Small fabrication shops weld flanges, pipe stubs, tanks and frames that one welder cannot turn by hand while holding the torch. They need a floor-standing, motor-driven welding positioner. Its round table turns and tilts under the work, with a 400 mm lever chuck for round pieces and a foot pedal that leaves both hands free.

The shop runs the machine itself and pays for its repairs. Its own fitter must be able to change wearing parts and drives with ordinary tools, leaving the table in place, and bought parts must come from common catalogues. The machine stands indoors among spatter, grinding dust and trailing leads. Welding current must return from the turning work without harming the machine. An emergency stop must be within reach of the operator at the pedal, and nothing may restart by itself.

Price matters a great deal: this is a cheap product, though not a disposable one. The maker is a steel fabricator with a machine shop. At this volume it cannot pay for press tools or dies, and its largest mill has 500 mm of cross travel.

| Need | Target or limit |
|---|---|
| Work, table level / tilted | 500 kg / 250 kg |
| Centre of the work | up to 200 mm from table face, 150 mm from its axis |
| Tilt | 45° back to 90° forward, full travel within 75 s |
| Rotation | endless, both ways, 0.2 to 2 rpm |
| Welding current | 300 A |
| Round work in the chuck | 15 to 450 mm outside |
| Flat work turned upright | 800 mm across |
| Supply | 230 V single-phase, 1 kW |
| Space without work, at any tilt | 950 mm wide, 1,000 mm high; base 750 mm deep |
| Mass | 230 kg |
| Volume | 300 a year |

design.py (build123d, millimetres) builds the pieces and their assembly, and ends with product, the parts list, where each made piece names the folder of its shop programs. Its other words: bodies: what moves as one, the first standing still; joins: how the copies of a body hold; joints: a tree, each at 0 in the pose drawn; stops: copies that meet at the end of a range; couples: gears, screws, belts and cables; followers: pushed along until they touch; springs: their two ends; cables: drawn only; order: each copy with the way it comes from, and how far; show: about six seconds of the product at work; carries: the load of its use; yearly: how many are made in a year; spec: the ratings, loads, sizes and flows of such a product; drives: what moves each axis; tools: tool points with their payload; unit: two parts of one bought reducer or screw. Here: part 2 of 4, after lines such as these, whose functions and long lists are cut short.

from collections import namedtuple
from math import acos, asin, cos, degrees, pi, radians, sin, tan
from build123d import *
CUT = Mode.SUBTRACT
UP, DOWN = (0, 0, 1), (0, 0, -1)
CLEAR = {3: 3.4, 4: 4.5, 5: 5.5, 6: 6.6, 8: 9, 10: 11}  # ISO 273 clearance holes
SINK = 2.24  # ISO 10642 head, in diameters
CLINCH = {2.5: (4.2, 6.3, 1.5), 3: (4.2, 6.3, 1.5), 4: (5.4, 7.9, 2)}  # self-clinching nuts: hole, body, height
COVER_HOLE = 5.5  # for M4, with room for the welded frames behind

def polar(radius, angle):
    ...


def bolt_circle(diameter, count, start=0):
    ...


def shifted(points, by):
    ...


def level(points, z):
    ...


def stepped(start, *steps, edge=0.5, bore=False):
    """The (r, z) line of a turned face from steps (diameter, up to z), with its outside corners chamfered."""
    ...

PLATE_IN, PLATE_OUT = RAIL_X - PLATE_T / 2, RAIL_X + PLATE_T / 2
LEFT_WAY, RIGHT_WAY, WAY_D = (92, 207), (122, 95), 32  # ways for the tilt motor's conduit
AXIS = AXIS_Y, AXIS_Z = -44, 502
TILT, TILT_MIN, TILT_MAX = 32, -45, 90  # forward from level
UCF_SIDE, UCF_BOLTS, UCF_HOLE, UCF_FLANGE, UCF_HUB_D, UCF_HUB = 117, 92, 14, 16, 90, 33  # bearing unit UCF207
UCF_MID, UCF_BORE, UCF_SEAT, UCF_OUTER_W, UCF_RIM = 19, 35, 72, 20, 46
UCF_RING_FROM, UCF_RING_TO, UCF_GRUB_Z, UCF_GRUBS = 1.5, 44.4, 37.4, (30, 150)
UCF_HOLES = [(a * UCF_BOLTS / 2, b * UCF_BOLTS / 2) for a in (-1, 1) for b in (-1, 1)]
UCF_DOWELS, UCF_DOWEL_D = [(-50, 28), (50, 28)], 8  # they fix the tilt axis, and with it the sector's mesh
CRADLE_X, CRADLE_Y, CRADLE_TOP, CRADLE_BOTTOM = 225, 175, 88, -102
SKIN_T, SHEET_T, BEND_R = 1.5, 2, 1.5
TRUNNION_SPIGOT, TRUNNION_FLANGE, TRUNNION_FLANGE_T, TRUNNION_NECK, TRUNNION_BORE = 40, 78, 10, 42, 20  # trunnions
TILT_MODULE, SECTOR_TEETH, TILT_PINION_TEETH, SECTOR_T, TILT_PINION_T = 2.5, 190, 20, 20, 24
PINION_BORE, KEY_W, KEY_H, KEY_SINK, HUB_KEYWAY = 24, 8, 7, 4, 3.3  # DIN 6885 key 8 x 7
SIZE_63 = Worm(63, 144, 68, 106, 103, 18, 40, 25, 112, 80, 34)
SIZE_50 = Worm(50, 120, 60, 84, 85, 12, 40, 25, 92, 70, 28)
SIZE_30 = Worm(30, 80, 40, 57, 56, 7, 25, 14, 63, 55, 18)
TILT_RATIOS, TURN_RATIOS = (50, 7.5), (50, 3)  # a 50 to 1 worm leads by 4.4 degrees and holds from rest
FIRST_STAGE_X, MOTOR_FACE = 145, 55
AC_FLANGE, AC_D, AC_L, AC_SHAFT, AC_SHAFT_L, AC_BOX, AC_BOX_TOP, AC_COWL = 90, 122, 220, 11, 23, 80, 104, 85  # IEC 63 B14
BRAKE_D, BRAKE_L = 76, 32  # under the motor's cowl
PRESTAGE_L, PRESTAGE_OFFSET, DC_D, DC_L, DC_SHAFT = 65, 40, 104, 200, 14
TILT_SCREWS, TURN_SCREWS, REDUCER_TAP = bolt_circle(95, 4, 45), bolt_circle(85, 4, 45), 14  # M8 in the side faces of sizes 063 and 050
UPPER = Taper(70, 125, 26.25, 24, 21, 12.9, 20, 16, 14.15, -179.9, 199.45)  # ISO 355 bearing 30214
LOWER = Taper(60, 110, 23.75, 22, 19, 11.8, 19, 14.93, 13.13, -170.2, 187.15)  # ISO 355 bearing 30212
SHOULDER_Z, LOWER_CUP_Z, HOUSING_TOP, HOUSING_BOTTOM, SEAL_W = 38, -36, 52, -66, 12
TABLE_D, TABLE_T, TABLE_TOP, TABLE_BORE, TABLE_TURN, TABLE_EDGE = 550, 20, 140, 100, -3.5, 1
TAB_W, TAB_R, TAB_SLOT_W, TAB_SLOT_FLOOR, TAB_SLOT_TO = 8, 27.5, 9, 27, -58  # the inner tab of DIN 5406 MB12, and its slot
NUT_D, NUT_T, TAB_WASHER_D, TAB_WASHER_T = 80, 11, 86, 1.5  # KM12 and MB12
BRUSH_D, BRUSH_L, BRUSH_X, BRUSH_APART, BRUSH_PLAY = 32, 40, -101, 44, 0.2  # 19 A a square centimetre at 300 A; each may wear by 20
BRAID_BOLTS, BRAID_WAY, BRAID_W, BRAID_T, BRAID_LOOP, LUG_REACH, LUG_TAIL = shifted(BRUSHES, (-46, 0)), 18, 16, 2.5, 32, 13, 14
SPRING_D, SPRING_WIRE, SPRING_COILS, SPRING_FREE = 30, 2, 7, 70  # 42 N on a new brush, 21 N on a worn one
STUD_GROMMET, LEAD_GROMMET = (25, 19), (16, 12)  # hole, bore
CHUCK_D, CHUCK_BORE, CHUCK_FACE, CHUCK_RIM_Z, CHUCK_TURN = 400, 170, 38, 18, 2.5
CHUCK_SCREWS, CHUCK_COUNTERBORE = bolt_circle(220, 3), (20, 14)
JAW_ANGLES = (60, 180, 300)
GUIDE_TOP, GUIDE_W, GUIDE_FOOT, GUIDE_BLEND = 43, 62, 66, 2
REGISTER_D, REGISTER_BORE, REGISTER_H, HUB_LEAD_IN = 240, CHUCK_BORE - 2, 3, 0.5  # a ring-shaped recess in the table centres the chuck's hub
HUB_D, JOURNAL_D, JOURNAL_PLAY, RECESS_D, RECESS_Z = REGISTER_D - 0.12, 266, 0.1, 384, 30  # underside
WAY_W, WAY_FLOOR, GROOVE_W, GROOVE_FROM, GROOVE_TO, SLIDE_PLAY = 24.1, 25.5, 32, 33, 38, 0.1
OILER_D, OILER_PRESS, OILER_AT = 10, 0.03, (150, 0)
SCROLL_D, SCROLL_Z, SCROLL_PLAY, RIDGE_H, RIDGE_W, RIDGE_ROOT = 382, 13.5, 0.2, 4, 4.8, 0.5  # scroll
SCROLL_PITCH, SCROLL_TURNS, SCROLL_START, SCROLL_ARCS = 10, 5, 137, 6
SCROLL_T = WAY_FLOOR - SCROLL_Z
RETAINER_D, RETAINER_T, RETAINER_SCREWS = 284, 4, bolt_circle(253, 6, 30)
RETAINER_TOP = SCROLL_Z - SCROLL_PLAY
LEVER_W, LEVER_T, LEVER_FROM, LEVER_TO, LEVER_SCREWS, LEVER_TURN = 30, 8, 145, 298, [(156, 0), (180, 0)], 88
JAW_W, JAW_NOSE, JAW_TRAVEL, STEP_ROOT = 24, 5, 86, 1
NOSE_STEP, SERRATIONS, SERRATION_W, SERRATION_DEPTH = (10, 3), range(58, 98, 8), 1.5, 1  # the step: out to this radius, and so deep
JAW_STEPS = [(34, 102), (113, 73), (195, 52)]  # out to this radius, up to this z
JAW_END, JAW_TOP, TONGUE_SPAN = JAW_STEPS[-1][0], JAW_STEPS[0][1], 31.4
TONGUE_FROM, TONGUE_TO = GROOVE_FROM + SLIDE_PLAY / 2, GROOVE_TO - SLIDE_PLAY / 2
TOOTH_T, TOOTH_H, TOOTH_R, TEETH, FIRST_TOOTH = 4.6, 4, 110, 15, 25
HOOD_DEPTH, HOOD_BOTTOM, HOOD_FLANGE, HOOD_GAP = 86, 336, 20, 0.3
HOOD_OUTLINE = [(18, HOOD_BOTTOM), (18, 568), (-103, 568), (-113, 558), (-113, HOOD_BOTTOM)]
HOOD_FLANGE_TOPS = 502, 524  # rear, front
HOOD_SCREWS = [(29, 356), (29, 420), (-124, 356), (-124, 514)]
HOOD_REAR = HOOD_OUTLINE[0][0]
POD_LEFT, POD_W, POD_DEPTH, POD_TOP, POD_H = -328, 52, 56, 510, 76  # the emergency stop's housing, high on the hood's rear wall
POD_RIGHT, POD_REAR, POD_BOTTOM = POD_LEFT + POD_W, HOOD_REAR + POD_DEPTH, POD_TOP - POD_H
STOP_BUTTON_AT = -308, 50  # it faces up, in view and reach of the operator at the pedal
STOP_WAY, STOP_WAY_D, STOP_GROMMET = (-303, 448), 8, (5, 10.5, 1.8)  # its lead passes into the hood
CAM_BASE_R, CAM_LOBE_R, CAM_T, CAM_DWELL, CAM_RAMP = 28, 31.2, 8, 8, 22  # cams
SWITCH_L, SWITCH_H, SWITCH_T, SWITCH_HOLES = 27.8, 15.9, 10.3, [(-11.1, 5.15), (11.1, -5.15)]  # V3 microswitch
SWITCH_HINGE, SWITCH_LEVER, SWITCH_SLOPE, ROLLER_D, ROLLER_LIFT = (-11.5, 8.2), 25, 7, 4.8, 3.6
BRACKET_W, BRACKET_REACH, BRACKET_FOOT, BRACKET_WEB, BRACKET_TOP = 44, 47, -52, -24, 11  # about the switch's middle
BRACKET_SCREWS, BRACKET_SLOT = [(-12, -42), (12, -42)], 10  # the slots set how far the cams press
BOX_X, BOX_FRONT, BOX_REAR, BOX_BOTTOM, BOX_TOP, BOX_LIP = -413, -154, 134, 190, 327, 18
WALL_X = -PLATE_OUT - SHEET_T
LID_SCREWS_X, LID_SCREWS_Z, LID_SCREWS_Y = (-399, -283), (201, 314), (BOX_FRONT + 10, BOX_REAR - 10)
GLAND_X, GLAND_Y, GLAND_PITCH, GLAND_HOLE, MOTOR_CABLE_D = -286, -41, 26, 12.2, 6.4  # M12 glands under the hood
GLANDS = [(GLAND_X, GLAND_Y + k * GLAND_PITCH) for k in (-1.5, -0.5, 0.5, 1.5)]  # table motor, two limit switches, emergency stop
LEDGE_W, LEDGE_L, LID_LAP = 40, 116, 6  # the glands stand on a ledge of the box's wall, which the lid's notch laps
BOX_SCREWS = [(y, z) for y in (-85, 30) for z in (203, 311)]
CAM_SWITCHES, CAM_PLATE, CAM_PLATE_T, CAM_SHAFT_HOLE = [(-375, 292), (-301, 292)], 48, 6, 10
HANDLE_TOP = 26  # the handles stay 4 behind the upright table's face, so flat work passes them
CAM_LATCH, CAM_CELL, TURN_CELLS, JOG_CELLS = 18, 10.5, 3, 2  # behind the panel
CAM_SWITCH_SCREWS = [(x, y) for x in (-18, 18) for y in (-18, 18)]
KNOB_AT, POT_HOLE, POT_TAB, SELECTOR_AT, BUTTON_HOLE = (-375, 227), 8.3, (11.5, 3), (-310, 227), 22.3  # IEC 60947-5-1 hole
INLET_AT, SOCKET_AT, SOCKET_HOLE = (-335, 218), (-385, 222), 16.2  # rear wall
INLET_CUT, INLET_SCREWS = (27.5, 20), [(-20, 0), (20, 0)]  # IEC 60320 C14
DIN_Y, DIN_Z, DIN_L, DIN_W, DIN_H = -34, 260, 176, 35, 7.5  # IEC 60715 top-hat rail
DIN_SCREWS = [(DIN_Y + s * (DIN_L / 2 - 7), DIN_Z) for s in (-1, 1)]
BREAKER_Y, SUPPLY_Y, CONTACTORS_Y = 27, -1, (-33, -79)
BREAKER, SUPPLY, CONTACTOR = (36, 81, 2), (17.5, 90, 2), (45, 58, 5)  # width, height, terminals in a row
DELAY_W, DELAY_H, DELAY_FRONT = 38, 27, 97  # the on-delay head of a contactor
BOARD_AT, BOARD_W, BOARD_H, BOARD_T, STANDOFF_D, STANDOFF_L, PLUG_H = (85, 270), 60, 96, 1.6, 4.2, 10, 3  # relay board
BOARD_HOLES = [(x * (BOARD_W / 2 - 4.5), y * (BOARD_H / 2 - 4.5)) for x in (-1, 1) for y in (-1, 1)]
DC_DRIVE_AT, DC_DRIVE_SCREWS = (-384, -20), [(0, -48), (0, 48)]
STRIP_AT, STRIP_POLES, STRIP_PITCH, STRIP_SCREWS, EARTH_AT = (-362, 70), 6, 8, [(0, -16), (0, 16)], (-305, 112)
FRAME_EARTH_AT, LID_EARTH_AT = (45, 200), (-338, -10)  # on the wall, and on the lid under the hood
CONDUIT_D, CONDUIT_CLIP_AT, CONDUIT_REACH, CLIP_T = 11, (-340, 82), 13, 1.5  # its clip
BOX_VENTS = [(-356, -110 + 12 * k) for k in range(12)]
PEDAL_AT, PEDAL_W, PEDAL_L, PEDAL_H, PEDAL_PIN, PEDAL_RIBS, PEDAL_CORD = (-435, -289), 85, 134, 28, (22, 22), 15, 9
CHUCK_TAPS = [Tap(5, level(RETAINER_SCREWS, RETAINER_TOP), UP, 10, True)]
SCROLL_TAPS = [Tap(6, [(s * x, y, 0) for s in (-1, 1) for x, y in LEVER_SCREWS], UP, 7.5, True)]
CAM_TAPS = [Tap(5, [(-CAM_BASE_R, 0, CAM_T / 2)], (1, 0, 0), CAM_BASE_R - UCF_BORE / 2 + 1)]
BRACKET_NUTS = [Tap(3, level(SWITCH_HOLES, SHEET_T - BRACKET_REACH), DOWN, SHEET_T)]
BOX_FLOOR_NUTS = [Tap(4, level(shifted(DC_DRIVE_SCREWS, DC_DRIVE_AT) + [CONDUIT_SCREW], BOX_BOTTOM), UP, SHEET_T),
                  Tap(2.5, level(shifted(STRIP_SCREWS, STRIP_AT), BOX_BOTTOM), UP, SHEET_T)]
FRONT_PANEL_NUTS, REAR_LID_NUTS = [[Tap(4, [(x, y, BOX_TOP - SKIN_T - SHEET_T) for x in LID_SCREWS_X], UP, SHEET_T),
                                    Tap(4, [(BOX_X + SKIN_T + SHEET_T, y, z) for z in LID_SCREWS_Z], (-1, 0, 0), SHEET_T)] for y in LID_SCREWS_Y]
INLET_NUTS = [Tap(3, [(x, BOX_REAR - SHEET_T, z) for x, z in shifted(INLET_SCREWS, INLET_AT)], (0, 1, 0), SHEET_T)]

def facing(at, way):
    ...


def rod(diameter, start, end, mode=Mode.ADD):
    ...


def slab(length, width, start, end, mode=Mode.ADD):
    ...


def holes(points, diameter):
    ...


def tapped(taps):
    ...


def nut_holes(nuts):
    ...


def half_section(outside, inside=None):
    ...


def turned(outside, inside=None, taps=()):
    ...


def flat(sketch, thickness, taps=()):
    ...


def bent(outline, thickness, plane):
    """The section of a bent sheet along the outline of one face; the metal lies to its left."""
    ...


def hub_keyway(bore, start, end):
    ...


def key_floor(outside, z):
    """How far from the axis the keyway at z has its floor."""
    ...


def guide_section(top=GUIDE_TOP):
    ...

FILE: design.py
def make_chuck_body():
    underside = [(HUB_D / 2 - HUB_LEAD_IN, -REGISTER_H), (HUB_D / 2, HUB_LEAD_IN - REGISTER_H), (HUB_D / 2, RETAINER_TOP), (JOURNAL_D / 2, RETAINER_TOP),
                 (JOURNAL_D / 2, RECESS_Z), (RECESS_D / 2, RECESS_Z), (RECESS_D / 2, CHUCK_RIM_Z), (CHUCK_D / 2, CHUCK_RIM_Z), (CHUCK_D / 2, CHUCK_FACE)]
    with BuildSketch(Plane.YZ) as way:
        with Locations((0, WAY_FLOOR)):
            Rectangle(WAY_W, GUIDE_TOP - WAY_FLOOR, align=(Align.CENTER, Align.MIN))
        with Locations((0, GROOVE_FROM)):
            Rectangle(GROOVE_W, GROOVE_TO - GROOVE_FROM, align=(Align.CENTER, Align.MIN))
    with BuildPart() as body:
        revolve(half_section(underside), Axis.Z)
        for angle in JAW_ANGLES:
            extrude(Rot(0, 0, angle) * guide_section(), CHUCK_D / 2 + 1)
        rod(CHUCK_D, -REGISTER_H, GUIDE_TOP, Mode.INTERSECT)
        rod(CHUCK_BORE, -REGISTER_H, GUIDE_TOP, CUT)
        for angle in JAW_ANGLES:
            extrude(Rot(0, 0, angle) * way.sketch, CHUCK_D / 2 + 1, mode=CUT)
        with Locations(*level(CHUCK_SCREWS, CHUCK_FACE)):
            CounterBoreHole(CLEAR[10] / 2, CHUCK_COUNTERBORE[0] / 2, CHUCK_COUNTERBORE[1])
        with Locations(OILER_AT):
            rod(OILER_D, RECESS_Z, CHUCK_FACE, CUT)
        tapped(CHUCK_TAPS)
    return body.part


def spiral(offset, first=0, last=SCROLL_TURNS * SCROLL_ARCS):
    """Arcs (start, middle, end) of the scroll's spiral, an involute of a hexagon, at an offset from the ridge's middle."""
    side, step = SCROLL_PITCH / SCROLL_ARCS, 360 / SCROLL_ARCS
    return [shifted([polar(SCROLL_START + offset + side * (k + 0.5), step * (k + f)) for f in (0, 0.5, 1)], polar(side, step * (k + 2))) for k in range(first, last)]


def scroll_ridge(width=RIDGE_W):
    inner, outer = spiral(-width / 2), spiral(width / 2)
    with BuildSketch() as ridge:
        with BuildLine():
            for arc in inner + outer:
                ThreePointArc(*arc)
            SagittaArc(outer[0][0], inner[0][0], width / 2)
            SagittaArc(inner[-1][2], outer[-1][2], width / 2)
        make_face()
    return ridge.sketch


def make_scroll():
    with BuildPart() as scroll:
        rod(SCROLL_D, 0, SCROLL_T)
        rod(JOURNAL_D + JOURNAL_PLAY, 0, SCROLL_T, CUT)
        extrude(Pos(0, 0, SCROLL_T) * scroll_ridge(), RIDGE_H, dir=UP)
        fillet([e for e in scroll.edges().filter_by_position(Axis.Z, SCROLL_T, SCROLL_T) if not e.is_closed], RIDGE_ROOT)
        tapped(SCROLL_TAPS)
    return scroll.part


def retainer_blank():
    with BuildSketch() as blank:
        Circle(RETAINER_D / 2)
        holes([(0, 0)], REGISTER_D + 0.6)
        holes(RETAINER_SCREWS, CLEAR[5])
    return blank.sketch


def make_retainer():
    return flat(retainer_blank(), RETAINER_T)


def lever_blank():
    with BuildSketch() as blank:
        with Locations((LEVER_FROM, 0)):
            Rectangle(LEVER_TO - LEVER_FROM - LEVER_W / 2, LEVER_W, align=(Align.MIN, Align.CENTER))
        with Locations((LEVER_TO - LEVER_W / 2, 0)):
            Circle(LEVER_W / 2)
    return blank.sketch


def make_lever():
    with BuildPart() as lever:
        extrude(lever_blank(), LEVER_T)
        with Locations(*[facing((x, y, 0), DOWN) for x, y in LEVER_SCREWS]):
            CounterSinkHole(CLEAR[6] / 2, 6 * SINK / 2, counter_sink_angle=90)
    return lever.part


def jaw_plan(width):
    """The nose is bevelled at 120 degrees, so that the three jaws close on each other."""
    nose = JAW_NOSE * tan(radians(60)) - 0.04
    half = [(JAW_NOSE, nose), (JAW_NOSE + (width / 2 - nose) / tan(radians(60)), width / 2), (JAW_END, width / 2)]
    with BuildSketch() as plan:
        Polygon(*[(x, -y) for x, y in half], *half[::-1], align=None)
    return plan.sketch


def tooth_radii(number):
    """Each jaw's teeth lie in the spiral's groove where its guide crosses it."""
    groove = SCROLL_START + SCROLL_PITCH * ((JAW_ANGLES[number - 1] - LEVER_TURN) / 360 + 0.5)
    first = FIRST_TOOTH + (groove - FIRST_TOOTH) % SCROLL_PITCH
    return [first + SCROLL_PITCH * k for k in range(TEETH)]


def jaw_teeth(number):
    """Both flanks are convex, tighter than the spiral's first turn, so the jaws also run reversed, the first and third changing guides."""
    with BuildSketch() as tooth:
        Rectangle(TOOTH_T + 1, JAW_W)
        for side in (-1, 1):
            with Locations((side * (TOOTH_R - TOOTH_T / 2), 0)):
                Circle(TOOTH_R, mode=Mode.INTERSECT)
    with BuildSketch() as teeth:
        with Locations(*[(r, 0) for r in tooth_radii(number)]):
            add(tooth.sketch)
    return teeth.sketch


def jaw(number):
    with BuildPart() as piece:
        extrude(Pos(0, 0, RECESS_Z) * jaw_plan(JAW_W), JAW_TOP - RECESS_Z, dir=UP)
        roots = [(start, 0, height) for (start, _), (_, height) in zip(JAW_STEPS, JAW_STEPS[1:])]
        for start, _, height in roots:
            with Locations((start + CHUCK_D / 2, 0)):
                slab(CHUCK_D, JAW_W, height, JAW_TOP, CUT)
        slab(2 * NOSE_STEP[0], JAW_W, JAW_TOP - NOSE_STEP[1], JAW_TOP, CUT)
        roots.append((NOSE_STEP[0], 0, JAW_TOP - NOSE_STEP[1]))
        fillet([piece.edges().filter_by(Axis.Y).sort_by_distance(root)[0] for root in roots], STEP_ROOT)
        for z in SERRATIONS:
            slab(2 * (JAW_NOSE + SERRATION_DEPTH), JAW_W, z, z + SERRATION_W, CUT)
        extrude(Pos(0, 0, TONGUE_FROM) * jaw_plan(TONGUE_SPAN), TONGUE_TO - TONGUE_FROM, dir=UP)
        extrude(Pos(0, 0, RECESS_Z) * jaw_teeth(number), TOOTH_H, dir=DOWN)
    return piece.part


def make_first_jaw():
    return jaw(1)


def make_second_jaw():
    return jaw(2)


def make_third_jaw():
    return jaw(3)


# ---- Hood, limit cams and control box
def hood_flange(wall, out, top):
    bend, inner = BEND_R + SKIN_T, wall - out * SKIN_T
    with Locations((wall, (HOOD_BOTTOM + top + bend) / 2)):
        slab(4 * SKIN_T, top + bend - HOOD_BOTTOM, -bend, 0, CUT)  # bend relief
    flange = [(inner, -2 * bend), (inner, 0), (wall + out * HOOD_FLANGE, 0)][::-out]
    extrude(bent(flange, SKIN_T, Plane.XZ.offset(-HOOD_BOTTOM)), top - HOOD_BOTTOM, dir=(0, 1, 0))
    with Locations(*HOOD_SCREWS):
        rod(CLEAR[6], -SKIN_T, 0, CUT)


def make_hood():
    """Top and front, drawn on the left plate's outer face, which is z = 0. The hood is open below."""
    with BuildPart() as hood:
        extrude(bent(HOOD_OUTLINE[1:], SKIN_T, Plane.XY.offset(-HOOD_GAP)), HOOD_DEPTH - HOOD_GAP, dir=DOWN)
        hood_flange(HOOD_OUTLINE[-1][0], -1, HOOD_FLANGE_TOPS[1])
    return hood.part


def make_hood_face():
    """Side and rear; the hood is welded round its edge."""
    (rear, _), (_, top), *_, (front, _) = HOOD_OUTLINE
    with BuildSketch() as inside:
        Polygon((rear + 10, HOOD_BOTTOM - 10), (rear + 10, top), *HOOD_OUTLINE[2:4], (front, HOOD_BOTTOM - 10), align=None)
        offset(amount=-SKIN_T - 0.05, kind=Kind.INTERSECTION)
        fillet(inside.vertices(), BEND_R)
    with BuildPart() as face:
        walls = [(front, -HOOD_DEPTH), (rear, -HOOD_DEPTH), (rear, -HOOD_GAP)]
        extrude(bent(walls, SKIN_T, Plane.XZ.offset(-HOOD_BOTTOM)), top - HOOD_BOTTOM, dir=(0, 1, 0))
        extrude(inside.sketch, HOOD_DEPTH, dir=DOWN, mode=Mode.INTERSECT)
        hood_flange(rear, 1, HOOD_FLANGE_TOPS[0])
        with Locations(facing((rear, STOP_WAY[1], STOP_WAY[0] + PLATE_OUT), (-1, 0, 0))):
            rod(STOP_WAY_D, 0, SKIN_T, CUT)
    return face.part


def make_stop_pod():
    """Back, top and two sides, welded at its corners and to the hood. Like the hood it is open below."""
    bend = BEND_R + SHEET_T
    walls = [(POD_RIGHT, HOOD_REAR), (POD_RIGHT, POD_REAR), (POD_LEFT, POD_REAR), (POD_LEFT, HOOD_REAR)]
    top = [(POD_REAR, POD_TOP - bend - 1), (POD_REAR, POD_TOP), (HOOD_REAR, POD_TOP)]
    with BuildPart() as pod:
        extrude(bent(walls, SHEET_T, Plane.XY.offset(POD_BOTTOM)), POD_H - bend, dir=UP)
        extrude(bent(top, SHEET_T, Plane.YZ.offset(POD_LEFT + bend)), POD_W - 2 * bend, dir=(1, 0, 0))
        with Locations((POD_LEFT + POD_W / 2, (HOOD_REAR + POD_REAR - bend) / 2)):  # clear of the bends, top and sides meet corner to corner
            slab(POD_W - 2 * (SHEET_T + HOOD_GAP), POD_DEPTH - bend, POD_TOP - SHEET_T, POD_TOP)
            with GridLocations(POD_W - SHEET_T, 1, 2, 1):
                slab(SHEET_T, POD_DEPTH - bend, POD_BOTTOM, POD_TOP - SHEET_T)
        with Locations(STOP_BUTTON_AT):
            rod(BUTTON_HOLE, POD_TOP - SHEET_T, POD_TOP, CUT)
    return pod.part


def cam_blank():
    with BuildSketch() as blank:
        with BuildLine():
            CenterArc((0, 0), CAM_BASE_R, CAM_RAMP, 360 - 2 * CAM_RAMP)
            CenterArc((0, 0), CAM_LOBE_R, -CAM_DWELL, 2 * CAM_DWELL)
            for side in (-1, 1):
                Line(polar(CAM_LOBE_R, side * CAM_DWELL), polar(CAM_BASE_R, side * CAM_RAMP))
        make_face()
    return blank.sketch


def make_limit_cam():
    with BuildPart() as cam:
        extrude(cam_blank(), CAM_T, dir=UP)
        rod(UCF_BORE + 0.02, 0, CAM_T, CUT)
        tapped(CAM_TAPS)
    return cam.part

BRACKET_OUTLINE = [(BRACKET_TOP, SHEET_T - BRACKET_REACH), (BRACKET_WEB, SHEET_T - BRACKET_REACH), (BRACKET_WEB, 0), (BRACKET_FOOT, 0)]


def make_switch_bracket():
    with BuildPart() as bracket:
        extrude(bent(BRACKET_OUTLINE, SHEET_T, Plane.YZ), BRACKET_W / 2, both=True)
        with BuildSketch():
            with Locations(*BRACKET_SCREWS):
                SlotOverall(BRACKET_SLOT, CLEAR[5], rotation=90)
        extrude(amount=-SHEET_T, mode=CUT)
        nut_holes(BRACKET_NUTS)
    return bracket.part

PANEL_LEFT, PANEL_TOP = BOX_X + SKIN_T, BOX_TOP - SKIN_T
BOX_BODY_OUTLINE = [(BOX_X + 6, BOX_BOTTOM), (-PLATE_OUT, BOX_BOTTOM), (-PLATE_OUT, BOX_TOP - 6)]
BOX_WALL_HOLES = [(BOX_SCREWS, CLEAR[6]), (DIN_SCREWS, CLEAR[5]), ([FRAME_EARTH_AT], CLEAR[4]), ([LEFT_WAY], LEAD_GROMMET[0])]
STANDOFFS = shifted(BOARD_HOLES, BOARD_AT)
BOX_VENT = 24, 3

def make_box_body():
    with BuildPart() as body:
        extrude(bent(BOX_BODY_OUTLINE, SHEET_T, Plane.XZ.offset(SHEET_T - BOX_REAR)), BOX_REAR - BOX_FRONT - 2 * SHEET_T, dir=(0, -1, 0))
        ledge = [BOX_BODY_OUTLINE[-1], (-PLATE_OUT, PANEL_TOP), (-PLATE_OUT - LEDGE_W, PANEL_TOP)]
        extrude(bent(ledge, SHEET_T, Plane.XZ.offset(-GLAND_Y)), LEDGE_L / 2, both=True)
        with Locations(*GLANDS):
            rod(GLAND_HOLE, PANEL_TOP - SHEET_T, PANEL_TOP, CUT)
        with BuildSketch(Plane.YZ.offset(WALL_X)):
            for points, diameter in BOX_WALL_HOLES + [(STANDOFFS, STANDOFF_D)]:
                with Locations(*points):
                    Circle(diameter / 2)
        extrude(amount=SHEET_T, mode=CUT)
        with BuildSketch(Plane.XY.offset(BOX_BOTTOM)):
            with Locations(*BOX_VENTS):
                SlotOverall(*BOX_VENT)
            with Locations(EARTH_AT):
                Circle(2)
        extrude(amount=SHEET_T, mode=CUT)
        nut_holes(BOX_FLOOR_NUTS)
    return body.part


def panel_blank(round_holes):
    """The flat face of an end panel, in (x, z), up to where its two lips bend away."""
    bend = BEND_R + SHEET_T
    with BuildSketch() as blank:
        Polygon((PANEL_LEFT + bend, BOX_BOTTOM), (-PLATE_OUT, BOX_BOTTOM), (-PLATE_OUT, PANEL_TOP - bend), (PANEL_LEFT + bend, PANEL_TOP - bend), align=None)
        for points, diameter in round_holes:
            holes(points, diameter)
    return blank.sketch


def front_panel_blank():
    screws = [p for at in CAM_SWITCHES for p in shifted(CAM_SWITCH_SCREWS, at)]
    return panel_blank([(CAM_SWITCHES, CAM_SHAFT_HOLE), (screws, CLEAR[4]), ([KNOB_AT], POT_HOLE),
                        (shifted([(POT_TAB[0], 0)], KNOB_AT), POT_TAB[1]), ([SELECTOR_AT], BUTTON_HOLE)])


def rear_panel_blank():
    with BuildSketch() as blank:
        add(panel_blank([([SOCKET_AT], SOCKET_HOLE)]))
        with Locations(INLET_AT):
            RectangleRounded(*INLET_CUT, 2, mode=CUT)
    return blank.sketch


def end_panel(blank, face, inward, nuts):
    bend, lip = BEND_R + SHEET_T, face + inward * BOX_LIP
    with BuildPart() as panel:
        extrude(Plane.XZ.offset(-face) * blank, SHEET_T, dir=(0, inward, 0))
        top = [(lip, PANEL_TOP), (face, PANEL_TOP), (face, PANEL_TOP - bend - 1)][::inward]
        extrude(bent(top, SHEET_T, Plane.YZ.offset(PANEL_LEFT + bend)), -PLATE_OUT - PANEL_LEFT - bend, dir=(1, 0, 0))
        left = [(PANEL_LEFT, lip), (PANEL_LEFT, face), (PANEL_LEFT + bend + 1, face)][::inward]
        extrude(bent(left, SHEET_T, Plane.XY.offset(BOX_BOTTOM)), PANEL_TOP - bend - BOX_BOTTOM, dir=UP)
        nut_holes(nuts)
    return panel.part


def make_front_panel():
    return end_panel(front_panel_blank(), BOX_FRONT, 1, FRONT_PANEL_NUTS)


def make_rear_panel():
    return end_panel(rear_panel_blank(), BOX_REAR, -1, REAR_LID_NUTS + INLET_NUTS)

LID_OUTLINE = [(-PLATE_OUT - HOOD_GAP, BOX_TOP), (BOX_X, BOX_TOP), (BOX_X, BOX_BOTTOM)]


def make_box_lid():
    with BuildPart() as lid:
        extrude(bent(LID_OUTLINE, SKIN_T, Plane.XZ.offset(-BOX_REAR)), BOX_REAR - BOX_FRONT, dir=(0, -1, 0))
        with BuildSketch(Plane.XY.offset(PANEL_TOP)):
            with Locations(*[(x, y) for x in LID_SCREWS_X for y in LID_SCREWS_Y]):
                Circle(COVER_HOLE / 2)
            with Locations(LID_EARTH_AT):
                Circle(2)
            with Locations((-PLATE_OUT, GLAND_Y)):
                RectangleRounded(2 * (LEDGE_W - LID_LAP), LEDGE_L - 2 * LID_LAP, 8)
        extrude(amount=SKIN_T, mode=CUT)
        with BuildSketch(Plane.YZ.offset(BOX_X)):
            with Locations(*[(y, z) for y in LID_SCREWS_Y for z in LID_SCREWS_Z]):
                Circle(COVER_HOLE / 2)
        extrude(amount=SKIN_T, mode=CUT)
    return lid.part


def make_relay_board():
    with BuildPart() as board:
        with BuildSketch():
            Rectangle(BOARD_W, BOARD_H)
            holes(BOARD_HOLES, 3.2)
        extrude(amount=BOARD_T)
    return board.part


# ---- Bought: fasteners
def hexagon(across_flats, start, end, mode=Mode.ADD):
    extrude(Pos(0, 0, start) * Face(Wire.make_polygon(bolt_circle(across_flats / cos(pi / 6), 6))), end - start, dir=UP, mode=mode)

KEY_SIZE = {3: 2.5, 4: 3, 5: 4, 6: 5, 8: 6, 10: 8, 12: 10}
CAP_HEAD = {4: 7, 5: 8.5, 6: 10, 8: 13, 10: 16, 12: 18}
PAN_HEAD = {2.5: (5, 2.1), 3: (5.6, 2.4), 4: (8, 3.1), 5: (9.5, 3.7)}
WASHER = {5: (5.3, 10, 1), 6: (6.4, 12, 1.6), 8: (8.4, 16, 1.6), 10: (10.5, 20, 2), 12: (13, 24, 2.5)}
NUT = {4: (7, 3.2), 8: (13, 6.8), 10: (16, 8.4)}
HEX_HEAD, SPRING_WASHER = {8: (13, 5.3)}, (8.1, 14.8, 2)


def shank(size, length):
    tip = min(0.12 * size, 0.6)
    return [(size / 2 - tip, -length), (size / 2, tip - length)]


def make_cap_screw(size, length):  # ISO 4762
    head = CAP_HEAD[size] / 2
    with BuildPart() as screw:
        revolve(half_section(shank(size, length) + [(size / 2, 0), (head, 0), (head, 0.9 * size), (head - 0.09 * size, size)]), Axis.Z)
        hexagon(KEY_SIZE[size], 0.45 * size, size, CUT)
    return screw.part


def make_hex_screw(size, length):  # ISO 4017
    with BuildPart() as screw:
        revolve(half_section(shank(size, length) + [(size / 2, 0)]), Axis.Z)
        hexagon(HEX_HEAD[size][0], 0, HEX_HEAD[size][1])
    return screw.part


def make_pan_screw(size, length):  # ISO 7045
    across, height = PAN_HEAD[size]
    with BuildPart() as screw:
        revolve(half_section(shank(size, length) + [(size / 2, 0), (across / 2, 0), (across / 2, height)]), Axis.Z)
        fillet(screw.edges().group_by(Axis.Z)[-1], 0.55 * height)
        with Locations(Rot(0, 0, 0), Rot(0, 0, 90)):
            slab(size, 0.2 * size, 0.4 * height, height, CUT)
    return screw.part


def make_countersunk_screw(size, length):  # ISO 10642
    head = SINK * size / 2
    with BuildPart() as screw:
        revolve(half_section(shank(size, length) + [(size / 2, size / 2 - head), (head, 0)]), Axis.Z)
        hexagon(KEY_SIZE[size] * 0.8, -0.44 * size, 0, CUT)
    return screw.part


def make_set_screw(size, length):  # ISO 4026
    with BuildPart() as screw:
        revolve(half_section(shank(size, length) + [(size / 2, 0)]), Axis.Z)
        hexagon(size / 2, -0.39 * length, 0, CUT)
    return screw.part


def make_washer(size):  # ISO 7089
    bore, outside, thickness = WASHER[size]
    return make_sleeve(outside, bore, 0, thickness)


def make_spring_washer():  # DIN 127 B, pressed flat
    bore, outside, thickness = SPRING_WASHER
    return make_sleeve(outside, bore, 0, thickness)


def make_nut(size):  # ISO 4032
    with BuildPart() as nut:
        hexagon(NUT[size][0], 0, NUT[size][1])
        rod(size, 0, NUT[size][1], CUT)
    return nut.part


def make_sleeve(outside, bore, start, end):
    with BuildPart() as sleeve:
        rod(outside, start, end)
        rod(bore, start, end, CUT)
    return sleeve.part


def make_dowel(diameter, length):  # ISO 2338
    return turned(stepped(0, (diameter, length), edge=1))


def make_clinch_nut(size):
    hole, body, height = CLINCH[size]
    with BuildPart() as nut:
        rod(body, 0, height)
        rod(hole, -0.9, 0)
        rod(size, -0.9, height, CUT)
    return nut.part


def make_standoff():
    return make_sleeve(STANDOFF_D, 3, 0, STANDOFF_L)


def make_earth_stud():
    return turned(stepped(0, (4, 10), edge=0.4))


def make_key(length):  # DIN 6885 A
    with BuildPart() as key:
        with BuildSketch():
            SlotOverall(length, KEY_W)
        extrude(amount=KEY_H)
    return key.part


def make_grommet(hole, bore, panel):
    with BuildPart() as grommet:
        rod(hole + 5, 0, 2)
        rod(hole + 5, -panel - 2, -panel)
        fillet(grommet.edges().filter_by(GeomType.CIRCLE), 0.8)
        rod(hole, -panel, 0)
        rod(bore, -panel - 2, 2, CUT)
    return grommet.part


def make_hood_grommet():
    bore, flange, lip = STOP_GROMMET
    with BuildPart() as grommet:
        rod(flange, 0, lip)
        rod(flange, -SKIN_T - lip, -SKIN_T)
        fillet(grommet.edges().filter_by(GeomType.CIRCLE), 0.4 * lip)
        rod(STOP_WAY_D, -SKIN_T, 0)
        rod(bore, -SKIN_T - lip, lip, CUT)
        fillet(grommet.edges().filter_by(GeomType.CIRCLE).filter_by(lambda e: abs(2 * e.radius - bore) < 0.01), 0.2 * lip)
    return grommet.part


def make_cable_bush():
    with BuildPart() as bush:
        rod(TRUNNION_BORE + 6, -2, 0)
        rod(TRUNNION_BORE + 0.6, 0, 10)
        fillet(bush.edges().filter_by(GeomType.CIRCLE).group_by(Axis.Z)[-1], 1)
        rod(MOTOR_CABLE_D + 0.6, -2, 10, CUT)
    return bush.part


def make_gland():
    with BuildPart() as gland:
        rod(16.7, 5.5, 22)
        fillet(gland.edges().group_by(Axis.Z)[-1], 4)
        rod(12, -8, 5.5)
        hexagon(15, 0, 3.5)
        rod(7, -8, 22, CUT)
    return gland.part


def make_cable_clip(cable, reach):
    loop = cable / 2 + CLIP_T
    with BuildPart() as clip:
        with Locations((reach / 2 + 2.5, 0)):
            slab(reach + 5, 10, 0, 2 * CLIP_T)
        with Locations(facing((0, 0, loop), (0, 1, 0))):
            Cylinder(loop, 10)
            Cylinder(cable / 2, 10, mode=CUT)
        with Locations((reach, 0)):
            rod(CLEAR[4], 0, 2 * CLIP_T, CUT)
    return clip.part


# ---- Bought: bearings and seals
def make_bearing_housing():
    with BuildPart() as housing:
        with BuildSketch():
            RectangleRounded(UCF_SIDE, UCF_SIDE, (UCF_SIDE - UCF_BOLTS) / 2)
            holes(UCF_HOLES, UCF_HOLE)
            holes(UCF_DOWELS, UCF_DOWEL_D)  # the maker reams these in a jig that centres on the bearing's seat
        extrude(amount=UCF_FLANGE)
        with Locations((0, 0, (UCF_FLANGE + UCF_HUB) / 2)):
            Cone(UCF_HUB_D / 2, 0.46 * UCF_HUB_D, UCF_HUB - UCF_FLANGE)
        with Locations(facing((0, 0, 26), (0, 1, 0))):  # grease nipple
            rod(7, 0, UCF_HUB_D / 2 + 4)
            rod(4.4, 0, UCF_HUB_D / 2 + 8)
        rod(UCF_SEAT, 0, UCF_HUB, CUT)
        rod(0.84 * UCF_SIDE, 0, 0.5 * UCF_FLANGE, CUT)
    return housing.part


def make_bearing_outer_ring():
    return make_sleeve(UCF_SEAT, UCF_RIM + 0.1, UCF_MID - UCF_OUTER_W / 2, UCF_MID + UCF_OUTER_W / 2)


def make_bearing_inner_ring():
    with BuildPart() as ring:
        revolve(half_section(stepped(UCF_RING_FROM, (UCF_RIM, UCF_RING_TO)), stepped(UCF_RING_FROM, (UCF_BORE, UCF_RING_TO), bore=True)), Axis.Z)
        with Locations(*[facing((0, 0, UCF_GRUB_Z), (*polar(1, a), 0)) for a in UCF_GRUBS]):
            rod(8, 0, UCF_RIM, CUT)
    return ring.part


def make_taper_cup(size):
    slope = tan(radians(size.angle))
    race = [(0.05 + (z - size.apex) * slope, z) for z in (0, size.outer)]
    return turned([(size.outside / 2 - 1.5, 0), (size.outside / 2, 1.5), (size.outside / 2, size.outer)], race)


def make_taper_cone(size):
    half = radians(size.angle - size.lean)
    low, high, length = size.width - 0.87 * size.inner, size.width - 0.19 * size.inner, 0.68 * size.inner
    small, large = [(z - size.apex) * tan(radians(size.lean) - half) + 0.2 for z in (low, high)]
    front = size.width - size.inner
    with BuildPart() as cone:
        revolve(half_section([(small + 1.5, front), (small + 1.5, low), (small, low), (large, high), (large + 0.35 * size.roller, high), (large + 0.35 * size.roller, size.width)],
                             [(size.bore / 2, front), (size.bore / 2, size.width - 1.5), (size.bore / 2 + 1.5, size.width)]), Axis.Z)
        with Locations(*[Rot(0, 0, 360 * k / size.rollers) * Pos(0, 0, size.apex) * Rot(0, size.lean, 0) * Pos(0, 0, size.along) for k in range(size.rollers)]):
            Cone((size.along - length / 2) * tan(half), (size.along + length / 2) * tan(half), length)
    return cone.part


def make_shaft_seal():  # DIN 3760, its lip toward the grease at -z
    r, rim = TABLE_BORE / 2, UPPER.outside / 2
    return turned([(rim - 3, -3.4), (rim - 3, -SEAL_W), (rim - 0.8, -SEAL_W), (rim, 1.2 - SEAL_W), (rim, 0)],
                  [(r + 3.6, -3.4), (r + 3.6, 0.6 - SEAL_W), (r + 2.7, 0.6 - SEAL_W), (r - 0.02, -8.6), (r + 2.5, -3.4), (r + 2.6, 0)])


def make_locknut():
    with BuildPart() as nut:
        revolve(half_section([(NUT_D / 2, 0), (NUT_D / 2, NUT_T - 3.5), (NUT_D / 2 - 3.5, NUT_T)], stepped(0, (LOWER.bore, NUT_T), bore=True)), Axis.Z)
        with PolarLocations(NUT_D / 2, 4):
            slab(6, 7, 0, NUT_T, CUT)
    return nut.part


def make_tab_washer():
    with BuildPart() as washer:
        with BuildSketch():
            Circle(NUT_D / 2 - 3.5)
            with PolarLocations(TAB_WASHER_D / 2 - 4, 17):
                Rectangle(8, 6.5)
            Circle(LOWER.bore / 2 + 0.1, mode=CUT)
            with Locations((TAB_R, 0)):
                Rectangle(4, TAB_W, align=(Align.MIN, Align.CENTER))
        extrude(amount=TAB_WASHER_T)
        with Locations((NUT_D / 2 - 1.9, 0)):
            slab(TAB_WASHER_T, 6.5, -4, 0)  # the tab that is bent into the nut's slot
    return washer.part


def make_brush():
    return turned([(SPRING_D / 2 - SPRING_WIRE - 0.3, -4), (SPRING_D / 2 - SPRING_WIRE - 0.3, 0)] + stepped(0, (BRUSH_D, BRUSH_L)))


def make_braid_lug():
    with BuildPart() as lug:
        extrude(bent([(-BRAID_W / 2, 0), (LUG_REACH + BRAID_T, 0), (LUG_REACH + BRAID_T, LUG_TAIL)], BRAID_T, Plane.XZ), BRAID_W / 2, both=True)
        rod(WASHER[8][0], 0, BRAID_T, CUT)
    return lug.part


def make_oiler():
    with BuildPart() as oiler:
        revolve(half_section(stepped(-7, (OILER_D + OILER_PRESS, 0.8))), Axis.Z)
        rod(3.5, 0, 0.8, CUT)
    return oiler.part


# ---- Bought: gearmotors
def wheel_d(size):
    return 2 * size.centres - size.worm - 1


def along_worm(size):
    return Locations(facing((0, size.centres, 0), (1, 0, 0)))


def worm_case(size):
    """Two cheeks, with the wheel's drum and the worm's barrel between them."""
    for side in (-1, 1):
        with Locations((0, (size.above - size.below) / 2)):
            slab(size.length, size.above + size.below, side * (size.width / 2 - size.cheek), side * size.width / 2)
    rod(wheel_d(size) + 0.38 * size.centres, -size.width / 2, size.width / 2)
    rod(size.spigot, -size.width / 2 - 3, size.width / 2 + 3)
    with along_worm(size):
        rod(1.4 * size.worm, 2 - size.length / 2, size.length / 2 - 2)


def worm_rooms(size):
    rod(wheel_d(size) + 3, -size.worm / 2 - 2, size.worm / 2 + 2, CUT)
    rod(size.sleeve + 0.06, -size.output, size.output, CUT)
    with along_worm(size):
        rod(size.worm + 3, -size.length / 4 - 1, size.length / 4 + 1, CUT)
        rod(size.worm / 2 + 0.06, 8 - size.length / 2, size.length, CUT)


def make_worm_wheel(size, keyed=True):
    with BuildPart() as wheel:
        rod(wheel_d(size), -size.worm / 2, size.worm / 2)
        rod(size.sleeve, -size.output / 2, size.output / 2)
        rod(size.bore, -size.output / 2, size.output / 2, CUT)
        if keyed:
            hub_keyway(size.bore, -size.output / 2, size.output / 2)
    return wheel.part


def worm_outside(size, *steps):
    # Steps carry the worm on toward the stage before
    return stepped(9 - size.length / 2, (size.worm / 2, -size.length / 4), (size.worm, size.length / 4), *steps)


def make_tilt_worm():
    return turned(worm_outside(SIZE_63, (SIZE_63.worm / 2, FIRST_STAGE_X - SIZE_30.output / 2), (SIZE_30.bore, FIRST_STAGE_X + SIZE_30.output / 2)))


def make_first_worm():
    with BuildPart() as worm:
        revolve(half_section(worm_outside(SIZE_30, (SIZE_30.worm / 2, 29), (AC_SHAFT + 6, MOTOR_FACE - 1))), Axis.Z)
        rod(AC_SHAFT, MOTOR_FACE - AC_SHAFT_L, MOTOR_FACE, CUT)
    return worm.part

REDUCER_BOSS = facing((0, -34, 6), (-1, 0, 0))


def make_tilt_reducer():
    size, cheeks = SIZE_63, [s * (SIZE_63.width - SIZE_63.cheek) / 2 for s in (-1, 1)]
    with BuildPart() as case:
        worm_case(size)
        with along_worm(size):  # flange for the first stage
            rod(44, size.length / 4, FIRST_STAGE_X - SIZE_30.width / 2 - 3)
            rod(74, FIRST_STAGE_X - SIZE_30.width / 2 - 12, FIRST_STAGE_X - SIZE_30.width / 2 - 3)
            rod(SIZE_30.sleeve + 2, FIRST_STAGE_X - SIZE_30.output / 2 - 1, FIRST_STAGE_X, CUT)
        with Locations(REDUCER_BOSS):
            rod(48, 25, size.length / 2 - 8)
        with Locations((0, size.above - 20)):  # the worm's barrel is square on top
            Box(size.length - 3, 36, size.width - 2 * size.cheek)
        worm_rooms(size)
        with Locations(*TILT_SCREWS):
            rod(8, -size.width / 2, REDUCER_TAP - size.width / 2, CUT)
        with Locations(*[(13 * k, size.above, z) for k in range(-5, 6) for z in cheeks]):
            Box(8.5, 12, size.cheek - 7, mode=CUT)  # die-cast pockets
        with Locations(*[(26 * k, size.above, z) for k in range(-2, 3) for z in (-19, 19)]):
            Box(14, 16, 20, mode=CUT)
        for y, length in ((84, 22), (34, 48), (-18, 14), (-60, 7)):
            with Locations(*[(-size.length / 2, y, z) for z in cheeks]):
                Box(5, length, size.cheek - 7, mode=CUT)
        with Locations(*[facing((-size.length / 2, y, s * z), (1, 0, 0)) for y, z in ((-45, cheeks[1]), (91, 23)) for s in (-1, 1)]):
            rod(7, 0, 9, CUT)
    return case.part


def make_reducer_cover():
    with BuildPart() as cover:
        with BuildSketch():
            RectangleRounded(36, 36, 6)
        extrude(amount=10)
        chamfer(cover.edges().group_by(Axis.Z)[-1], 2)
    return cover.part


def make_first_stage():
    with BuildPart() as case:
        worm_case(SIZE_30)
        with along_worm(SIZE_30):
            rod(36, SIZE_30.length / 4, MOTOR_FACE)
            rod(AC_FLANGE, MOTOR_FACE - 7, MOTOR_FACE)
            rod(AC_SHAFT + 7, 28, MOTOR_FACE, CUT)
        worm_rooms(SIZE_30)
    return case.part


def make_tilt_motor():
    with BuildPart() as motor:
        with BuildSketch(Plane.XY.offset(AC_COWL - AC_L)):
            Circle(0.44 * AC_D)
            with PolarLocations(0.45 * AC_D, 36):
                Rectangle(0.095 * AC_D, 2.2)
        extrude(amount=AC_L - AC_COWL - 33)
        rod(0.96 * AC_D, -48, -33)
        rod(AC_FLANGE, -33, 0)
        with Locations((0, AC_BOX_TOP - 28)):
            slab(AC_BOX, 54, -43 - AC_BOX, -43)  # terminal box, with the capacitors and the brake's rectifier
        with Locations((0, AC_BOX_TOP - 4)):
            slab(AC_BOX + 4, 8, -45 - AC_BOX, -41)
        with Locations(facing((0, AC_BOX_TOP - 26, -83), (-1, 0, 0))):
            rod(20, 0, AC_BOX / 2 + 4)  # conduit gland
        rod(62, -125, -50, CUT)
        rod(AC_SHAFT + 0.1, -AC_L, 0, CUT)
    return motor.part


def make_tilt_motor_cowl():
    with BuildPart() as cowl:
        rod(AC_D, -AC_L, AC_COWL - AC_L)
        fillet(cowl.edges().group_by(Axis.Z)[0], 6)
        rod(0.94 * AC_D, 3 - AC_L, AC_COWL - AC_L, CUT)
        with PolarLocations(0.27 * AC_D, 18):
            slab(0.25 * AC_D, 4, -AC_L, 3 - AC_L, CUT)
    return cowl.part


def make_tilt_brake():
    return make_sleeve(BRAKE_D, AC_SHAFT + 0.1, AC_COWL - AC_L - BRAKE_L, AC_COWL - AC_L)


def make_tilt_rotor():
    with BuildPart() as rotor:
        rod(AC_SHAFT, 12 - AC_L, AC_SHAFT_L)
        rod(61, -123, -52)
        rod(24, 14 - AC_L, 34 - AC_L)
        with PolarLocations(0.22 * AC_D, 7):  # fan
            slab(0.28 * AC_D, 3, 14 - AC_L, 34 - AC_L)
    return rotor.part

PRESTAGE_X = SIZE_50.length / 2 + PRESTAGE_L
PRESTAGE_GEARS = PRESTAGE_X - 32, PRESTAGE_X - 14
PRESTAGE_PINION = 2 * PRESTAGE_OFFSET / (1 + TURN_RATIOS[1])


def make_table_worm():
    return turned(worm_outside(SIZE_50, (SIZE_50.worm / 2, PRESTAGE_GEARS[0]), (2 * PRESTAGE_OFFSET - PRESTAGE_PINION - 0.5, PRESTAGE_GEARS[1])))


def make_table_reducer():
    size = SIZE_50
    with BuildPart() as case:
        worm_case(size)
        with along_worm(size):
            rod(78, size.length / 2 - 4, PRESTAGE_X)
        with Locations(facing((0, size.centres, PRESTAGE_OFFSET), (1, 0, 0))):
            rod(DC_D - 24, size.length / 2 + 14, PRESTAGE_X)
            rod(DC_D, PRESTAGE_X - 10, PRESTAGE_X)
            rod(PRESTAGE_PINION + 3, PRESTAGE_GEARS[0] - 1, PRESTAGE_X, CUT)
        with along_worm(size):
            rod(2 * PRESTAGE_OFFSET - PRESTAGE_PINION + 3, PRESTAGE_GEARS[0] - 1, PRESTAGE_GEARS[1] + 1, CUT)
        worm_rooms(size)
        with Locations(*TURN_SCREWS):
            rod(8, -size.width / 2, REDUCER_TAP - size.width / 2, CUT)
    return case.part


def make_table_motor():
    with BuildPart() as motor:
        rod(DC_D, -14, 0)
        rod(DC_D - 3, 42 - DC_L, -14)
        rod(DC_D, -DC_L, 42 - DC_L)
        fillet(motor.edges().group_by(Axis.Z)[0], 6)
        with Locations(facing((0, 0, 24 - DC_L), (1, 1, 0))):
            Cylinder(10, DC_D + 6)  # brush caps
        with Locations(facing((0, 0, 24 - DC_L), (0, -1, 0))):
            rod(16, 0, DC_D / 2 + 10)  # cable gland
        rod(70, 44 - DC_L, -28, CUT)
        rod(40, 14 - DC_L, 44 - DC_L, CUT)
        rod(DC_SHAFT + 0.1, 4 - DC_L, 0, CUT)
    return motor.part


def make_table_rotor():
    """Armature and commutator, with the pre-stage's pinion on the shaft."""
    return turned(stepped(5 - DC_L, (DC_SHAFT, 16 - DC_L), (38, 46 - DC_L), (68, -30), (DC_SHAFT, PRESTAGE_X - PRESTAGE_GEARS[1]),
                          (PRESTAGE_PINION - 0.5, PRESTAGE_X - PRESTAGE_GEARS[0])))


# ---- Bought: switches and switchgear. On a panel, z = 0 is its outer face.
def make_limit_switch():
    with BuildPart() as switch:
        with BuildSketch():
            RectangleRounded(SWITCH_L, SWITCH_H, 1)
            holes(SWITCH_HOLES, 3.1)
        extrude(amount=SWITCH_T)
        with Locations(*[(*SWITCH_HINGE, z) for z in (1.2, SWITCH_T - 1.2)]):
            Box(3, 2, 2.4)  # ears for the lever's pin
        with Locations(SWITCH_HINGE):
            rod(1.5, 1, SWITCH_T - 1, CUT)
        with Locations((-9, -SWITCH_H / 2 - 3.5, SWITCH_T / 2)):
            Box(0.5, 9, 4.8)
        with Locations(*[(SWITCH_L / 2 + 3.5, y, SWITCH_T / 2) for y in (4.5, -1.5)]):
            Box(9, 0.5, 4.8)
    return switch.part


def make_limit_lever():
    with BuildPart() as lever:
        with Locations(Pos(*SWITCH_HINGE, SWITCH_T / 2) * Rot(0, 0, SWITCH_SLOPE)):
            Cylinder(0.7, SWITCH_T - 2.2)
            with Locations((SWITCH_LEVER / 2, 0.65)):
                Box(SWITCH_LEVER, 0.5, 4.4)
            with Locations((SWITCH_LEVER, ROLLER_LIFT / 2 + 0.2)):
                Box(2.4, ROLLER_LIFT - 0.4, 4.4)
            with Locations((SWITCH_LEVER, ROLLER_LIFT)):
                Cylinder(ROLLER_D / 2, 3.2)
    return lever.part


def make_cam_switch(cells):
    ends = [-SHEET_T - CAM_LATCH - CAM_CELL * k for k in range(cells + 1)]
    with BuildPart() as body:
        for start, end, side in [(-SHEET_T, ends[0], 43), (ends[0], ends[-1], 39)] + [(a - 1, b, 42) for a, b in zip(ends, ends[1:])]:
            with BuildSketch(Plane.XY.offset(start)):
                RectangleRounded(side, side, 3)
            extrude(amount=end - start)
        with Locations(*[(x, y, z + 5) for x in (-21, 21) for y in (-10, 10) for z in ends[1:]]):
            Box(5, 8, 7, mode=CUT)  # terminals
        rod(6.1, -SHEET_T - 10, -SHEET_T, CUT)
        with Locations(*CAM_SWITCH_SCREWS):
            rod(4, -SHEET_T - 12, -SHEET_T, CUT)
    return body.part


def make_cam_switch_frame():
    with BuildPart() as frame:
        with BuildSketch():
            RectangleRounded(CAM_PLATE, CAM_PLATE, 5)
            holes([(0, 0)], 6.1)
        extrude(amount=CAM_PLATE_T)
        with BuildSketch(Plane.XY.offset(CAM_PLATE_T)):
            RectangleRounded(CAM_PLATE - 3, CAM_PLATE - 3, 3.5)
        extrude(amount=-1, mode=CUT)
        with Locations(*level(CAM_SWITCH_SCREWS, CAM_PLATE_T - 1)):
            CounterSinkHole(CLEAR[4] / 2, 4 * SINK / 2, counter_sink_angle=90)
    return frame.part


def make_cam_switch_dial():
    with BuildPart() as dial:
        with BuildSketch(Plane.XY.offset(CAM_PLATE_T - 1)):
            RectangleRounded(CAM_PLATE - 3, CAM_PLATE - 3, 3.5)
            holes([(0, 0)], 8)
        extrude(amount=1)
        with PolarLocations(18, 3, 45, 135):
            slab(4, 1, CAM_PLATE_T - 0.3, CAM_PLATE_T, CUT)  # a tick for each position
    return dial.part


def make_cam_switch_handle():
    foot = CAM_PLATE_T + 0.5
    with BuildPart() as handle:
        with BuildSketch(Plane.YZ):
            Polygon((-25, foot + 5), (-13, foot + 3), (13, foot + 3), (13, HANDLE_TOP - 7), (6, HANDLE_TOP), (-25, HANDLE_TOP), align=None)
        extrude(amount=5, both=True)
        fillet(handle.edges(), 1)
        with Locations((0, 0, foot + 3)):
            Cone(14.5, 13, 6)
        with BuildSketch(Plane.XY.offset(foot)):
            Polygon((-4, 12), (4, 12), (0, 16.5), align=None)  # pointer
        extrude(amount=3)
        rod(6, -SHEET_T - 9, foot)
        rod(3.5, HANDLE_TOP - 2, HANDLE_TOP, CUT)
    return handle.part


def make_potentiometer():
    with BuildPart() as pot:
        rod(24, -SHEET_T - 10, -SHEET_T)
        rod(8, -SHEET_T, 6)
        with Locations((POT_TAB[0], 0)):
            slab(0.9, 2.4, -SHEET_T, -0.5)  # locating tab
        with Locations(*[(x, -13) for x in (-7.5, 0, 7.5)]):
            slab(2.2, 14, -SHEET_T - 4, -SHEET_T - 3.4)
        rod(6.1, -SHEET_T - 2, 6, CUT)
    return pot.part


def make_speed_knob():
    with BuildPart() as knob:
        with Locations((0, 0, 11)):
            Cone(11.5, 10.5, 14)
        with PolarLocations(14.2, 7):
            rod(8, 4, 18, CUT)  # flutes
        rod(28, 1, 4)
        rod(15, 1, 7, CUT)
        rod(15, 17, 18, CUT)
        with Locations(Rot(0, 0, 1.5 * 360 / 7) * Pos(14.5, 0)):  # pointer line, down one rib
            slab(14, 0.8, 17.6, 18, CUT)
            slab(8.2, 0.8, 3.6, 18, CUT)
        rod(6, -SHEET_T - 1.5, 8)  # the potentiometer's shaft
    return knob.part


def make_panel_nut(thread, across_flats, start, end):
    with BuildPart() as nut:
        hexagon(across_flats, start, end)
        rod(thread, start, end, CUT)
    return nut.part


def make_button_bezel(height):
    with BuildPart() as bezel:
        revolve(half_section(stepped(-16, (22, 0), (30, 3), (27, 3.5), (30, height), edge=0.8)), Axis.Z)  # base ring and bezel
        rod(23.2, 2, height, CUT)
        slab(22, 4, -16, -12, CUT)  # keys the contact block
    return bezel.part


def make_button_contacts():
    with BuildPart() as block:
        slab(30, 34, -20, -12)
        rod(22, -16, -12, CUT)
        slab(24, 4, -16, -12)
        slab(20, 40, -45, -20)
        with GridLocations(10, 30, 2, 2):
            rod(6, -45, -43, CUT)  # terminal screws
    return block.part


def make_selector_handle():
    with BuildPart() as handle:
        with BuildSketch(Plane.XY.offset(9)):
            with Locations((0, -1.5)):
                RectangleRounded(7, 23, 2)
        extrude(amount=12, taper=3)
        rod(23, 2.2, 9.5)
        with Locations((0, -22)):
            slab(10, 21, 9, 10, CUT)
        with Locations((0, 1)):
            slab(2.5, 16, 20.6, 21, CUT)  # pointer line
        rod(2, 19.5, 21, CUT)
    return handle.part


def make_stop_head():
    with BuildPart() as head:
        rod(40, 20, 37)
        fillet(head.edges().group_by(Axis.Z)[-1], 9)
        rod(23, 7, 20)
    return head.part


def make_mains_inlet():
    with BuildPart() as inlet:
        with BuildSketch():
            SlotOverall(50, 12)
            RectangleRounded(31, 24, 2)
            holes(INLET_SCREWS, CLEAR[3])
        extrude(amount=3)
        with BuildSketch():
            RectangleRounded(INLET_CUT[0] - 0.4, INLET_CUT[1] - 0.4, 2.3)
        extrude(amount=-16)
        with BuildSketch(Plane.XY.offset(3)):
            Polygon((-12.3, -8.3), (12.3, -8.3), (12.3, 3.3), (7.3, 8.3), (-7.3, 8.3), (-12.3, 3.3), align=None)
        extrude(amount=-16.5, mode=CUT)
        with Locations((-7, -2), (7, -2), (0, 2)):
            slab(2, 4, -24, 1.5)
    return inlet.part


def make_pedal_socket():
    with BuildPart() as socket:
        rod(16, -SHEET_T - 8, 9.5)
        rod(19, -SHEET_T - 2.5, -SHEET_T)
        rod(13.2, 0, 9.5, CUT)
        with Locations((-3.8, 0), (3.8, 0)):
            rod(2, -SHEET_T - 12, -SHEET_T - 8)
    return socket.part


def make_pedal_plug():
    with BuildPart() as plug:
        revolve(half_section([(9.5, 2.5), (9.5, 12), (8.5, 12), (8.5, 27), (5.5, 30), (5.5, 38)]), Axis.Z)
        rod(16, 2.5, 9.5, CUT)
        rod(13, 0.5, 9.5)
    return plug.part


def make_din_rail():
    half = [(13.5, 0), (13.5, DIN_H - 1), (DIN_W / 2, DIN_H - 1), (DIN_W / 2, DIN_H), (12.5, DIN_H), (12.5, 1)]
    with BuildPart() as rail:
        with BuildSketch(Plane.YZ):
            Polygon(*half, *[(-y, z) for y, z in half[::-1]], align=None)
        extrude(amount=DIN_L / 2, both=True)
        with Locations(*[(y - DIN_Y, 0) for y, _ in DIN_SCREWS]):
            rod(CLEAR[5], 0, 1, CUT)
    return rail.part


def make_din_device(width, height, terminals, levers=False, delay=False):
    with BuildPart() as device:
        slab(width, height, 2, 50)
        slab(width, 45, 50, 66)
        slab(width, DIN_W - 1, 2, DIN_H, CUT)
        slab(width, DIN_W, DIN_H - 1, DIN_H, CUT)  # its foot clips on the rail
        with GridLocations(width / terminals, height - 7, terminals, 2):
            rod(5, 47, 50, CUT)  # terminal screws
        if levers:
            slab(width - 4, 7, 66, 74)
        if delay:
            slab(DELAY_W, DELAY_H, 66, DELAY_FRONT)
    return device.part


def make_dc_drive():
    with BuildPart() as drive:
        slab(32, 109, 0, 3)
        with Locations((-14.5, 0)):
            slab(3, 109, 0, 91)  # heat sink
        with Locations((-9, 0)):
            slab(8, 100, 10, 88)
        with Locations((3, 0)):
            slab(16, 80, 72, 86)  # terminal row
        with Locations(*[facing((-5, y, 40), (1, 0, 0)) for y in (-25, 0, 25)]):
            rod(14, 0, 18)
        with Locations(*DC_DRIVE_SCREWS):
            rod(CLEAR[4], 0, 3, CUT)
    return drive.part

def make_terminal_strip():
    with BuildPart() as strip:
        slab(5.2, STRIP_POLES * STRIP_PITCH - 3, 0, 2.5)
        with GridLocations(1, STRIP_PITCH, 1, STRIP_POLES):
            slab(16.5, STRIP_PITCH - 1, 0, 6.4)
            with Locations((-4.6, 0), (4.6, 0)):
                rod(5.6, 6.4, 13)
                rod(4.2, 10, 13, CUT)
        with Locations(*STRIP_SCREWS):
            rod(2.7, 0, 2.5, CUT)
            rod(5.2, 2.5, 13, CUT)
    return strip.part


def make_ring_terminal():
    with BuildPart() as terminal:
        rod(8.5, 0, 0.8)
        with Locations((5, 0)):
            slab(8, 3.4, 0, 0.8)
        with Locations(facing((0, 0, 2.45), (1, 0, 0))):
            rod(4.9, 7.8, 18)
        rod(4.3, 0, 0.8, CUT)
    return terminal.part


def make_pedal_base():
    with BuildPart() as base:
        with BuildSketch(Plane.XY.offset(2)):
            RectangleRounded(PEDAL_W - 6, PEDAL_L - 10, 4)
        extrude(amount=15)
        with Locations((0, PEDAL_PIN[0])):
            slab(PEDAL_W - 6, 10, 17, PEDAL_PIN[1] + 3)
        with GridLocations(PEDAL_W - 24, PEDAL_L - 26, 2, 2):
            rod(14, 0, 2)
        with Locations(facing((0, *PEDAL_PIN), (1, 0, 0))):
            rod(4, -PEDAL_W / 2 - 6, PEDAL_W / 2)
        with Locations(facing((PEDAL_CORD, 0, 11), (0, 1, 0))):
            rod(10, 0, PEDAL_L / 2 + 2)  # cord grip
    return base.part


def make_pedal_treadle():
    with BuildPart() as treadle:
        with BuildSketch(Plane.XY.offset(13)):
            RectangleRounded(PEDAL_W, PEDAL_L, 3)
        extrude(amount=PEDAL_H - 13)
        fillet(treadle.edges().group_by(Axis.Z)[-1], 1.5)
        slab(PEDAL_W - 5, PEDAL_L - 4, 8, PEDAL_H - 2, CUT)
        with Locations((0, -22)):
            slab(PEDAL_W - 10, 82, PEDAL_H, PEDAL_H + 2.5)
            with GridLocations(1, 5.6, 1, PEDAL_RIBS):
                slab(PEDAL_W - 10, 2.8, PEDAL_H + 2.5, PEDAL_H + 3.5)
        with Locations((PEDAL_CORD, PEDAL_L / 2)):
            slab(14, 8, 8, 18, CUT)
        with Locations(facing((0, *PEDAL_PIN), (1, 0, 0))):
            Cylinder(2.1, PEDAL_W, mode=CUT)
            rod(9, -PEDAL_W / 2, 1.2 - PEDAL_W / 2, CUT)  # recess round the pin's free end
    return treadle.part


# ---- Where things stand
def across(x, way=1):
    """A frame on the plane at x, whose z runs along x (or against it) and whose y is up."""
    return Plane((x, 0, 0), x_dir=(0, way, 0), z_dir=(way, 0, 0)).location


def spots(frame, points, z, way=UP):
    return [frame * facing((x, y, z), way) for x, y in points]


def seats(frame, nuts, size):
    return [frame * facing(mouth, [-v for v in nut.along]) for nut in nuts if nut.size == size for mouth in nut.mouths]


def meshing(line, wheel_angle, wheel_teeth, pinion_teeth):
    """The angle of a pinion whose teeth fall in the wheel's gaps; line points from the wheel to the pinion."""
    return line + 180 + (line - wheel_angle) * wheel_teeth / pinion_teeth + 180 / pinion_teeth


def key_seat(shaft, number):
    z = shaft[1][number][0]
    return Plane((key_floor(shaft[0], z), 0, z), x_dir=UP, z_dir=(1, 0, 0)).location


def on_wall(y, z):
    return Pos(0, y, z) * across(WALL_X, -1)


def on_front(x, z):
    return Plane((x, BOX_FRONT, z), x_dir=(1, 0, 0), z_dir=(0, -1, 0)).location


def on_rear(x, z):
    return Plane((x, BOX_REAR, z), x_dir=(-1, 0, 0), z_dir=(0, 1, 0)).location

LIVE_Y, NEUTRAL_Y = BREAKER_Y + BREAKER[0] / 4, BREAKER_Y - BREAKER[0] / 4
SIDES, FLIP, FLOOR = (-1, 1), Rot(180, 0, 0), Pos(0, 0, 0)
LEFT_FACE, RIGHT_FACE = across(-PLATE_OUT), across(PLATE_IN)
PIVOTS = [Pos(0, *AXIS) * across(s * PLATE_OUT, s) for s in SIDES]
CRADLE = Pos(0, *AXIS) * Rot(TILT, 0, 0)
TABLE = CRADLE * Rot(0, 0, TABLE_TURN)
CHUCK = TABLE * Pos(0, 0, TABLE_TOP) * Rot(0, 0, CHUCK_TURN)
SCROLL = CHUCK * Pos(0, 0, SCROLL_Z) * Rot(0, 0, LEVER_TURN)
GUIDES = [CHUCK * Rot(0, 0, angle) for angle in JAW_ANGLES]
SECTOR = CRADLE * across(CRADLE_X)
TRUNNIONS = [CRADLE * across(-CRADLE_X, -1), CRADLE * across(CRADLE_X + SECTOR_T)]
INNER_RINGS = [CRADLE * across(s * PLATE_OUT, s) for s in SIDES]
GRUBS = [ring * facing((*polar(UCF_BORE / 2 - 0.01 + 8, a), UCF_GRUB_Z), (*polar(1, a), 0)) for ring in INNER_RINGS for a in UCF_GRUBS]
